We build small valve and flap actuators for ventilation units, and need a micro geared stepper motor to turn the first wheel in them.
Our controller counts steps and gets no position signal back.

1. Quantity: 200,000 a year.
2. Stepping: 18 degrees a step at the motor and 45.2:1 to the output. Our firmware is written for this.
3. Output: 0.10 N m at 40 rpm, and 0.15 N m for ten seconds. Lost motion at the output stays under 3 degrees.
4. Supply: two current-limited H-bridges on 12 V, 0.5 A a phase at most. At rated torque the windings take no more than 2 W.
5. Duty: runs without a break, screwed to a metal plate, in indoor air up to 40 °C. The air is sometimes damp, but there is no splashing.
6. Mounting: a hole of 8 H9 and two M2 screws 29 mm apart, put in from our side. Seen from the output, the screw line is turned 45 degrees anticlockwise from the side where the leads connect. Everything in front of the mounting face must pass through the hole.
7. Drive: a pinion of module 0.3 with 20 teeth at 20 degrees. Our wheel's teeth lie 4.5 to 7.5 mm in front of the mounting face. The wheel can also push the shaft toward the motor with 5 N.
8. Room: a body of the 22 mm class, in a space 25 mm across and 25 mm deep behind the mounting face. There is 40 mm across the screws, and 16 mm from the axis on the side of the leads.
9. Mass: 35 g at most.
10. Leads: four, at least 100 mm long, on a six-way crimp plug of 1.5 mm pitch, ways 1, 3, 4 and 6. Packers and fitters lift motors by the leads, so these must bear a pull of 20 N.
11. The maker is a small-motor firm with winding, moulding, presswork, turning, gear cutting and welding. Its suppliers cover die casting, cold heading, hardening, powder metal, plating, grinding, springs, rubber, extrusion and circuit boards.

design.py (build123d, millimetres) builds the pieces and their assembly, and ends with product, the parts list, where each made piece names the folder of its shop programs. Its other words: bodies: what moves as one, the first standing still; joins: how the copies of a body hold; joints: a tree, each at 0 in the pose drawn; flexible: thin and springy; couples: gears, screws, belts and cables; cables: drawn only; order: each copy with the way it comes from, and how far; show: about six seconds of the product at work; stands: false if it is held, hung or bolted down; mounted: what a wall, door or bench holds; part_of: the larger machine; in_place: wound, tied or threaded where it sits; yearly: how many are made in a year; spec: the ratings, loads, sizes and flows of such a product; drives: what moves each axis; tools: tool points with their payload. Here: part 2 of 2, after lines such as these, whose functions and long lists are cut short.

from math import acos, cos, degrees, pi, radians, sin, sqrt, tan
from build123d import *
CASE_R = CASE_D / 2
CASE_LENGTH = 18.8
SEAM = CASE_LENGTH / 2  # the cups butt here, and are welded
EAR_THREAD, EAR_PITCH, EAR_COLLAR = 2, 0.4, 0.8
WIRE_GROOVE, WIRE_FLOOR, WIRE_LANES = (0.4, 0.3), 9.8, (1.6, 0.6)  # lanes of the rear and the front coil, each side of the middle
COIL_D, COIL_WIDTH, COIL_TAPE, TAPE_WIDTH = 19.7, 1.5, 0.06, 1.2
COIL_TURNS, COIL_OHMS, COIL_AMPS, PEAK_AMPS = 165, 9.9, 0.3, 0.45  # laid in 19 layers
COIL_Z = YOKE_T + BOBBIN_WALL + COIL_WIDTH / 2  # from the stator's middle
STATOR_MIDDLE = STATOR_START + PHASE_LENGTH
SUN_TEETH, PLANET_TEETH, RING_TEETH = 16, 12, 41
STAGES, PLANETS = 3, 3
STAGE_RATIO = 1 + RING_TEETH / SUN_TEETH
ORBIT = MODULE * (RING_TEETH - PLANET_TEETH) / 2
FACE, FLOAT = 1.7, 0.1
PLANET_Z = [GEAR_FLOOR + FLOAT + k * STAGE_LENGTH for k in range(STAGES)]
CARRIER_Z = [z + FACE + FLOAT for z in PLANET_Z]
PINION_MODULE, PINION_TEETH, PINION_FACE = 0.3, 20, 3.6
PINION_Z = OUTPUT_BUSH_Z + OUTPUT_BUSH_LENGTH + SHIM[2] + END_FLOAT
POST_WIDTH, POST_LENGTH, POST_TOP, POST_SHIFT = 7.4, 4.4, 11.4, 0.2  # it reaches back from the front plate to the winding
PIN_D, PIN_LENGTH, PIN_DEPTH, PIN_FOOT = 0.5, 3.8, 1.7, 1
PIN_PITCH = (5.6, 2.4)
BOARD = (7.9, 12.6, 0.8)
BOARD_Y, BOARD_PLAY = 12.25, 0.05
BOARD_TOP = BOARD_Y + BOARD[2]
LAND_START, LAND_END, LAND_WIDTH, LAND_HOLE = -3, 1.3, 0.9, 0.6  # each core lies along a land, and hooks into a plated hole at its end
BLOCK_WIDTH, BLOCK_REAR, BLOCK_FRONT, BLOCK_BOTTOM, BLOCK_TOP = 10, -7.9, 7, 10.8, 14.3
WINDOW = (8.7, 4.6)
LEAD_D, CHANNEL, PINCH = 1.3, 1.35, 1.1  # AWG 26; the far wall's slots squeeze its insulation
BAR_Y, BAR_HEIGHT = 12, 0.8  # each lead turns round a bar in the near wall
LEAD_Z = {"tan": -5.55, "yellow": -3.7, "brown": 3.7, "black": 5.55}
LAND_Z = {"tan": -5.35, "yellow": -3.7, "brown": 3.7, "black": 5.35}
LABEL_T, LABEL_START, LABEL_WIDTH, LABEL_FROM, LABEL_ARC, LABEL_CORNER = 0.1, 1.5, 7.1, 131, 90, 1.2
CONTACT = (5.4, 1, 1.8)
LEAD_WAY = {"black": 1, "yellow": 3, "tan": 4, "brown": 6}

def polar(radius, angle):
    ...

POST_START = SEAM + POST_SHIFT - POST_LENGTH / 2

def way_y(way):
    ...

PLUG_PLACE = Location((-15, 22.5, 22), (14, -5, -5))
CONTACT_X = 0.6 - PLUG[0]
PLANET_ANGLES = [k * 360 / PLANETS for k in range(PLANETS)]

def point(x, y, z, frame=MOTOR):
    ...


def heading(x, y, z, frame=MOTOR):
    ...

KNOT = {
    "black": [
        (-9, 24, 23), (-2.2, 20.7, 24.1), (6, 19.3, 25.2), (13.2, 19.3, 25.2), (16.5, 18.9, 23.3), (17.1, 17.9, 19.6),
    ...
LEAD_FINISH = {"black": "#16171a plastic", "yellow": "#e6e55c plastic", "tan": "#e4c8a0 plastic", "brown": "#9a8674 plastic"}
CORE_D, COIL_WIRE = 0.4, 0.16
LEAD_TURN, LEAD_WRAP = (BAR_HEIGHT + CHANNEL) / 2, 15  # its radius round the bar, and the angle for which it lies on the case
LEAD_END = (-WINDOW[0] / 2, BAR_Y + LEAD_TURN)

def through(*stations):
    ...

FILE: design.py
def lead(colour):
    y, z, edge = way_y(LEAD_WAY[colour]), SEAM + LEAD_Z[colour], BLOCK_WIDTH / 2
    under, bar = (CASE_R + BOARD_Y) / 2, -(WINDOW[0] + BLOCK_WIDTH) / 4
    plug = [["frame", point(x, y, 0, PLUG_PLACE), heading(1, 0, 0, PLUG_PLACE)] for x in (CONTACT_X + CONTACT[0], 0.5)]
    block = through(((edge + 0.3, BOARD_Y - LEAD_D / 2, z), (-1, 0, 0)), ((0, under, z), (-1, 0, 0)),
                    ((*polar(under, 90 + LEAD_WRAP), z), (*polar(1, 180 + LEAD_WRAP), 0)), ((bar, BAR_Y - LEAD_TURN, z), (-1, 0, 0)),
                    ((bar - LEAD_TURN, BAR_Y, z), (0, 1, 0)), ((bar, BAR_Y + LEAD_TURN, z), (1, 0, 0)), ((*LEAD_END, z), (1, 0, 0)))
    line = [Vector(p) for p in (plug[-1][1], *KNOT[colour], block[0][1])]
    knot = [["frame", list(b), list(((b - a).normalized() + (c - b).normalized()).normalized())] for a, b, c in zip(line, line[1:], line[2:])]
    return {"d": LEAD_D, "finish": LEAD_FINISH[colour], "through": plug + knot + block}


def core(colour):
    """The stripped end of a lead: it lies in the solder along its land, with its tip in the plated hole."""
    y, z = BOARD_TOP + CORE_D / 2 + 0.05, SEAM + LAND_Z[colour]
    return {"d": CORE_D, "finish": "tin", "through": through(
        ((*LEAD_END, SEAM + LEAD_Z[colour]), (1, 0.6, 0)), ((0.2 - BOARD[0] / 2, y, z), (1, 0, 0)), ((LAND_END - 0.4, y, z), (1, 0, 0)),
        ((LAND_END, BOARD_TOP - 0.2, z), (0, -1, 0)))}


def coil_end(phase, side):
    """From a coil along its grooves in bobbin and post, and one and a half times round its pin, where it is dip soldered."""
    x, over, rise = side * WIRE_LANES[phase], WIRE_FLOOR + COIL_WIRE / 2 + 0.02, POST_START + WIRE_GROOVE[1] - COIL_WIRE / 2 - 0.02
    cheek = STATOR_MIDDLE + (2 * phase - 1) * COIL_Z + COIL_WIDTH / 2
    stations = [((x, sqrt((COIL_D / 2) ** 2 - x ** 2), cheek - 0.12), (0, 1, 0.5))]
    if not phase:
        stations += [((x, over, cheek + 0.2), (0, 0, 1)), ((x, over, rise - 0.4), (0, 0, 1))]
    pin_x, pin_z = side * PIN_PITCH[0] / 2, SEAM + POST_SHIFT + (phase - 0.5) * PIN_PITCH[1]
    wrap, top = (PIN_D + COIL_WIRE) / 2, POST_TOP + COIL_WIRE / 2 + 0.05
    stations += [((x, over + 0.4, rise), (0, 1, 0)), ((x, POST_TOP - 0.2, rise), (0, 1, 0)), ((x, top, rise + 0.3), (0, 0, 1))]
    for k in range(7):
        across, along = polar(wrap, 90 - 90 * k)
        stations.append(((pin_x + side * across, top + k * COIL_WIRE / 3, pin_z + along), (side * along, 0.03, -across)))
    return {"d": COIL_WIRE, "finish": "copper", "through": through(*stations)}


# Product

AXIS, BACK, UP = heading(0, 0, 1), heading(0, 0, -1), heading(0, 1, 0)
PLANET_NAMES = [f"planet {k + 1}" for k in range(STAGES * PLANETS)]
CARRIERS = ["first carrier", "second carrier", "output"]
SUNS = [("rotor", "Sun-1"), ("first carrier", "Carrier-1"), ("second carrier", "Carrier-2")]
PLUG_NAME = "crimp plug, 6 ways at 1.5 mm with 4 contacts, 1 A 50 V"


def copies(name, first, last):
    return [f"{name}-{k}" for k in range(first, last + 1)]


def put(names, way=AXIS, travel=25):
    return {"put": [names] if isinstance(names, str) else names, "from": way, "travel": travel}


def made(folder, material, finish, **more):
    return {"folder": folder, "material": material, "finish": finish, **more}


product = {
    "name": "Geared stepper motor 22 mm, 45.2:1",
    "yearly": 200000,
    "pieces": {
        "Motor can": made("motor_can", "steel DC01", "nickel"),
        "Gear shell": made("gear_shell", "steel DC01", "nickel"),
        "Flange": made("flange", "steel DC01", "nickel"),
        "Rear cap": made("rear_cap", "PBT-GF30", "#d9dce1 plastic", set=True),
        "Label": {"bought": "self-adhesive polyester label 17 x 7", "material": "PET", "finish": "white plastic", "grams": 0.02},
        # The yokes touch the can, and are plated like it, so that damp finds no pair of unlike metals
        "Rear yoke": made("rear_yoke", "steel DC01", "nickel"),
        "Outer yoke": made("outer_yoke", "steel DC01", "nickel"),
        "Inner yoke": made("inner_yoke", "steel DC01", "nickel"),
        "Bobbin": made("bobbin", "PA6", "#efece0 plastic", set=True),
        "Coil": {"bought": f"enamelled copper wire 0.14 mm, motor coil of {COIL_TURNS} turns, {COIL_OHMS} ohm {COIL_AMPS} A",
                 "material": "copper", "finish": "copper", "grams": 1.22},
        "Coil tape": {"bought": "self-adhesive polyester insulating tape 1.2 x 0.06, 130 C", "material": "PET", "finish": "yellow plastic", "grams": 0.007},
        "Front plate": made("front_plate", "PBT-GF30", "#f2f1ea plastic"),
        "Rotor bush": made("rotor_bush", "sintered steel", "blackened steel"),
        "Rotor shaft": made("rotor_shaft", "stainless steel 420", "stainless steel"),
        "Rotor sleeve": made("rotor_sleeve", "free-cutting steel 11SMnPb30", "blackened steel"),
        "Magnet": {"bought": "hot-pressed NdFeB radial ring magnet 10 x 8 x 7, 10 poles, 1.2 T, 150 C",
                   "material": "NdFeB", "finish": "dark grey paint", "grams": 1.5},
        "Thrust washer": {"bought": "graphite nylon thrust washer 2.1 x 4 x 0.2", "material": "PA6", "finish": "black plastic", "grams": 0.002},
        "Preload spring": made("preload_spring", "stainless steel 304", "stainless steel"),
        "Ring gear": made("ring_gear", "PA6-GF30", "#f2f1ea plastic"),
        "Wave washer": {"bought": "wave spring washer 17 x 20 x 0.3, 3 waves, 1.2 high, 20 N at 0.8", "material": "stainless spring steel 301",
                        "finish": "stainless steel", "grams": 0.2, "flexible": True},
        "Sun": made("sun", "brass C360", "brass"),
        "Planet": made("planet", "acetal (POM)", "#f4f1e4 plastic"),
        "Carrier": made("carrier", "PA6-GF30", "#3a3c40 plastic"),
        "Output carrier": made("output_carrier", "sintered steel", "steel"),
        "Output shaft": made("output_shaft", "stainless steel 420", "stainless steel"),
        "Output bush": made("output_bush", "sintered bronze", "bronze"),
        "Shim": {"bought": "shim ring 4 x 7 x 0.2", "material": "stainless spring steel 301", "finish": "stainless steel", "grams": 0.04},
        "Pinion": made("pinion", "stainless steel 420", "stainless steel"),
        "Terminal block": made("terminal_block", "PA6", "white plastic"),
        "Board": made("board", "FR4", "#2f8a4c plastic"),
        "Terminal pin": made("terminal_pin", "phosphor bronze", "tin"),
        "Solder joint": {"bought": "solder SAC305", "material": "tin", "finish": "tin", "grams": 0.004},
        "Lead joint": {"bought": "solder SAC305", "material": "tin", "finish": "tin", "grams": 0.012},
        "Plug housing": {"bought": PLUG_NAME, "material": "PA6", "finish": "white plastic", "grams": 0.18},
        "Plug contact": {"bought": PLUG_NAME, "material": "phosphor bronze", "finish": "tin", "grams": 0.03},
    },
    "bodies": {
        "frame": ["Motor can-1"],
        # The thrust washers and shims are loose on their shafts
        "rotor": ["Rotor shaft-1", "Rotor sleeve-1", "Magnet-1", "Sun-1", "Preload spring-1", "Thrust washer-1", "Thrust washer-2"],
        "first carrier": ["Carrier-1"],
        "second carrier": ["Carrier-2"],
        "output": ["Output shaft-1", "Output carrier-1", "Pinion-1"],
        **{name: [f"Planet-{k + 1}"] for k, name in enumerate(PLANET_NAMES)},
    },
    "joins": [
        ["Rear cap-1", "Motor can-1", "stake"],
        ["Rear cap-1", "Rotor bush-1", "overmould"],
        # Six pulsed laser spots of 0.8, 0.3 deep, through the nickel on the butted rims, between the front plate's lugs
        ["Motor can-1", "Gear shell-1", "weld"],
        # Four resistance spot welds with nuggets of 3.5, on the studs' circle, before the shell is plated
        ["Flange-1", "Gear shell-1", "weld"],
        ["Output bush-1", "Flange-1", "press"],
        *[["Bobbin-1", insert, "overmould"] for insert in copies("Inner yoke", 1, 2)],
        *[["Front plate-1", insert, "overmould"] for insert in ["Rotor bush-2", *copies("Terminal pin", 1, 4)]],
        ["Bobbin-1", "Front plate-1", "stake"],  # with the outer yoke between them
        # The wave washer clamps ring gear, stator and rear yoke; spline, post and dowels stop them turning.
        *[[f"Coil-{k}", "Bobbin-1", "linked"] for k in (1, 2)],
        *[[f"Coil tape-{k}", f"Coil-{k}", "glue"] for k in (1, 2)],
        ["Rotor sleeve-1", "Rotor shaft-1", "press"],
        ["Magnet-1", "Rotor sleeve-1", "glue"],  # elastic epoxy, 0.1 thick
        ["Sun-1", "Rotor shaft-1", "press"],
        ["Output carrier-1", "Output shaft-1", "press"],
        ["Pinion-1", "Output shaft-1", "press"],
        ["Label-1", "Motor can-1", "glue"],
        ["Terminal block-1", "Front plate-1", "snap"],
        *[[name, "Board-1", "solder"] for name in copies("Lead joint", 1, 4)],
        *[[f"Solder joint-{k}", other, "solder"] for k in range(1, 5) for other in (f"Terminal pin-{k}", "Board-1")],
    ],
    "joints": [
        *[{"name": name, "type": "hinge", "on": "frame", "moves": name, "at": point(0, 0, z), "axis": AXIS}
          for name, z in (("output", CASE_LENGTH + 2), ("second carrier", CARRIER_Z[1]), ("first carrier", CARRIER_Z[0]), ("rotor", STATOR_MIDDLE))],
        *[{"name": PLANET_NAMES[stage * PLANETS + k], "type": "hinge", "on": CARRIERS[stage], "moves": PLANET_NAMES[stage * PLANETS + k],
           "at": point(*polar(ORBIT, angle), PLANET_Z[stage] + FACE / 2), "axis": AXIS}
          for stage in range(STAGES) for k, angle in enumerate(PLANET_ANGLES)],
    ],
    "couples": [
        *[{"follows": name, "drive": CARRIERS[k // PLANETS], "ratio": -RING_TEETH / PLANET_TEETH, "between": [f"Planet-{k + 1}", "Ring gear-1"]}
          for k, name in enumerate(PLANET_NAMES)],
        *[{"follows": body, "drive": CARRIERS[stage], "ratio": STAGE_RATIO, "between": [sun, f"Planet-{stage * PLANETS + 1}"]}
          for stage, (body, sun) in enumerate(SUNS)],
    ],
    # With gears that pass 68 per cent and the output bush's drag, rated torque takes 3.8 mN m and peak torque 5.6: 15 per cent is in reserve.
    "drives": [{"joint": "output", "by": ["Coil-1", "Magnet-1"], "rated": 0.1, "peak": 0.15, "speed": 240, "brake": False}],
    "tools": [{"on": "Pinion-1", "at": point(0, 0, PINION_Z + PINION_FACE / 2), "payload_kg": 0.5}],  # the 5 N that the shaft carries
    # Supply: the host's two H-bridges on 12 V, limited to 0.3 A a phase (0.45 A for ten seconds); fuse and stop circuit are the host's.
    # Screwed to a metal plate it runs without a break, with its coils 65 K over the room; on plastic, half of the time.
    # Phase A: ways 3 and 4, yellow and tan leads, board, rear pins, Coil-1.
    # Phase B: ways 1 and 6, black and brown leads, board, front pins, Coil-2.
    # Leads AWG 26 and contacts bear 1 A. There is no brake, encoder or sensor.
    "cables": [*[lead(colour) for colour in LEAD_Z], *[core(colour) for colour in LEAD_Z],
               *[coil_end(phase, side) for phase in (0, 1) for side in (-1, 1)]],
    "order": [
        {"group": "motor", "steps": [
            # Cap, bobbin and front plate are moulded round their inserts
            {"group": "cap", "steps": [{"put": ["Rotor bush-1"]}, put("Rear cap-1", BACK)]},
            {"group": "front plate", "steps": [{"put": ["Rotor bush-2"]}, put("Front plate-1"), put(copies("Terminal pin", 1, 4), UP)]},
            {"group": "bobbin", "steps": [{"put": ["Inner yoke-1"]}, put("Inner yoke-2"), put("Bobbin-1")]},
            {"group": "stator", "steps": [
                {"put": ["@front plate"]}, put("Outer yoke-1", BACK), put("@bobbin", BACK),
                # Staked, the stator goes on the winder as one, which wraps each end on its pin. The pins are dip soldered and the coils tested.
                *[{"put": [name], "in_place": "wound"} for name in ("Coil-2", "Coil tape-2", "Coil-1", "Coil tape-1")], put("Rear yoke-1", BACK)]},
            {"group": "rotor", "steps": [
                {"put": ["Rotor sleeve-1"]}, put("Rotor shaft-1"), put("Magnet-1"), put("Thrust washer-2"),
                put("Preload spring-1", BACK), put("Thrust washer-1", BACK)]},
            {"group": "can", "steps": [{"put": ["Motor can-1"]}, put("@cap", BACK)]},
            {"put": ["@stator"]}, put("@rotor", BACK), put("@can", BACK), put("Sun-1")]},
        {"group": "output shaft", "steps": [{"put": ["Output carrier-1"]}, put("Output shaft-1"), put("Shim-1")]},
        # The leads are threaded through their eyes, soldered to the board in the open, drawn back, and folded into the far wall's slots.
        {"group": "terminals", "steps": [
            {"put": ["Board-1"]}, put(copies("Lead joint", 1, 4), UP), put("Terminal block-1", UP)]},
        {"put": ["Gear shell-1"]}, put("Flange-1"), put("Output bush-1"), put("@output shaft", BACK), put("Shim-2"), put("Pinion-1"),
        # The shell now stands mouth up: each set of planets goes on to its carrier's pins in view, and the motor is lowered on to the last.
        put("Wave washer-1", BACK), put("Ring gear-1", BACK),
        put(copies("Planet", 7, 9), BACK), put("Carrier-2", BACK), put(copies("Planet", 4, 6), BACK), put("Carrier-1", BACK),
        put(copies("Planet", 1, 3), BACK), put("@motor", BACK),
        put("@terminals", UP),
        {"put": copies("Solder joint", 1, 4), "in_place": "poured"},  # soldered from above with an iron
        put("Label-1", heading(*polar(1, LABEL_FROM + LABEL_ARC / 2), 0)),
        {"put": ["Plug housing-1", *copies("Plug contact", 1, 4)], "from": [0, 0, 1], "travel": 10},
    ],
    "show": [{"move": {"output": 90}, "seconds": 1.5}, {"move": {"output": -90}, "seconds": 2}, {"move": {"output": 360}, "seconds": 3, "steady": True}],
    "stands": False,
    "mounted": ["Flange-1"],
    "part_of": "valve or flap actuator",
    "spec": {
        "grams": 31,
        "volts": 12, "watts": round(2 * COIL_OHMS * COIL_AMPS ** 2, 1),
        "mates": [["Flange-1", f"M{EAR_THREAD}"]],
        "loads": [{"joint": "output", "newton_metres": 0.15}, {"on": "Pinion-1", "newtons": 5, "way": BACK},
                  {"on": "Pinion-1", "newtons": 53, "way": UP},  # the mating wheel, at peak torque
                  {"on": "Terminal block-1", "newtons": 20, "way": heading(1, 0, 0)}],  # a pull on the leads
    },
}
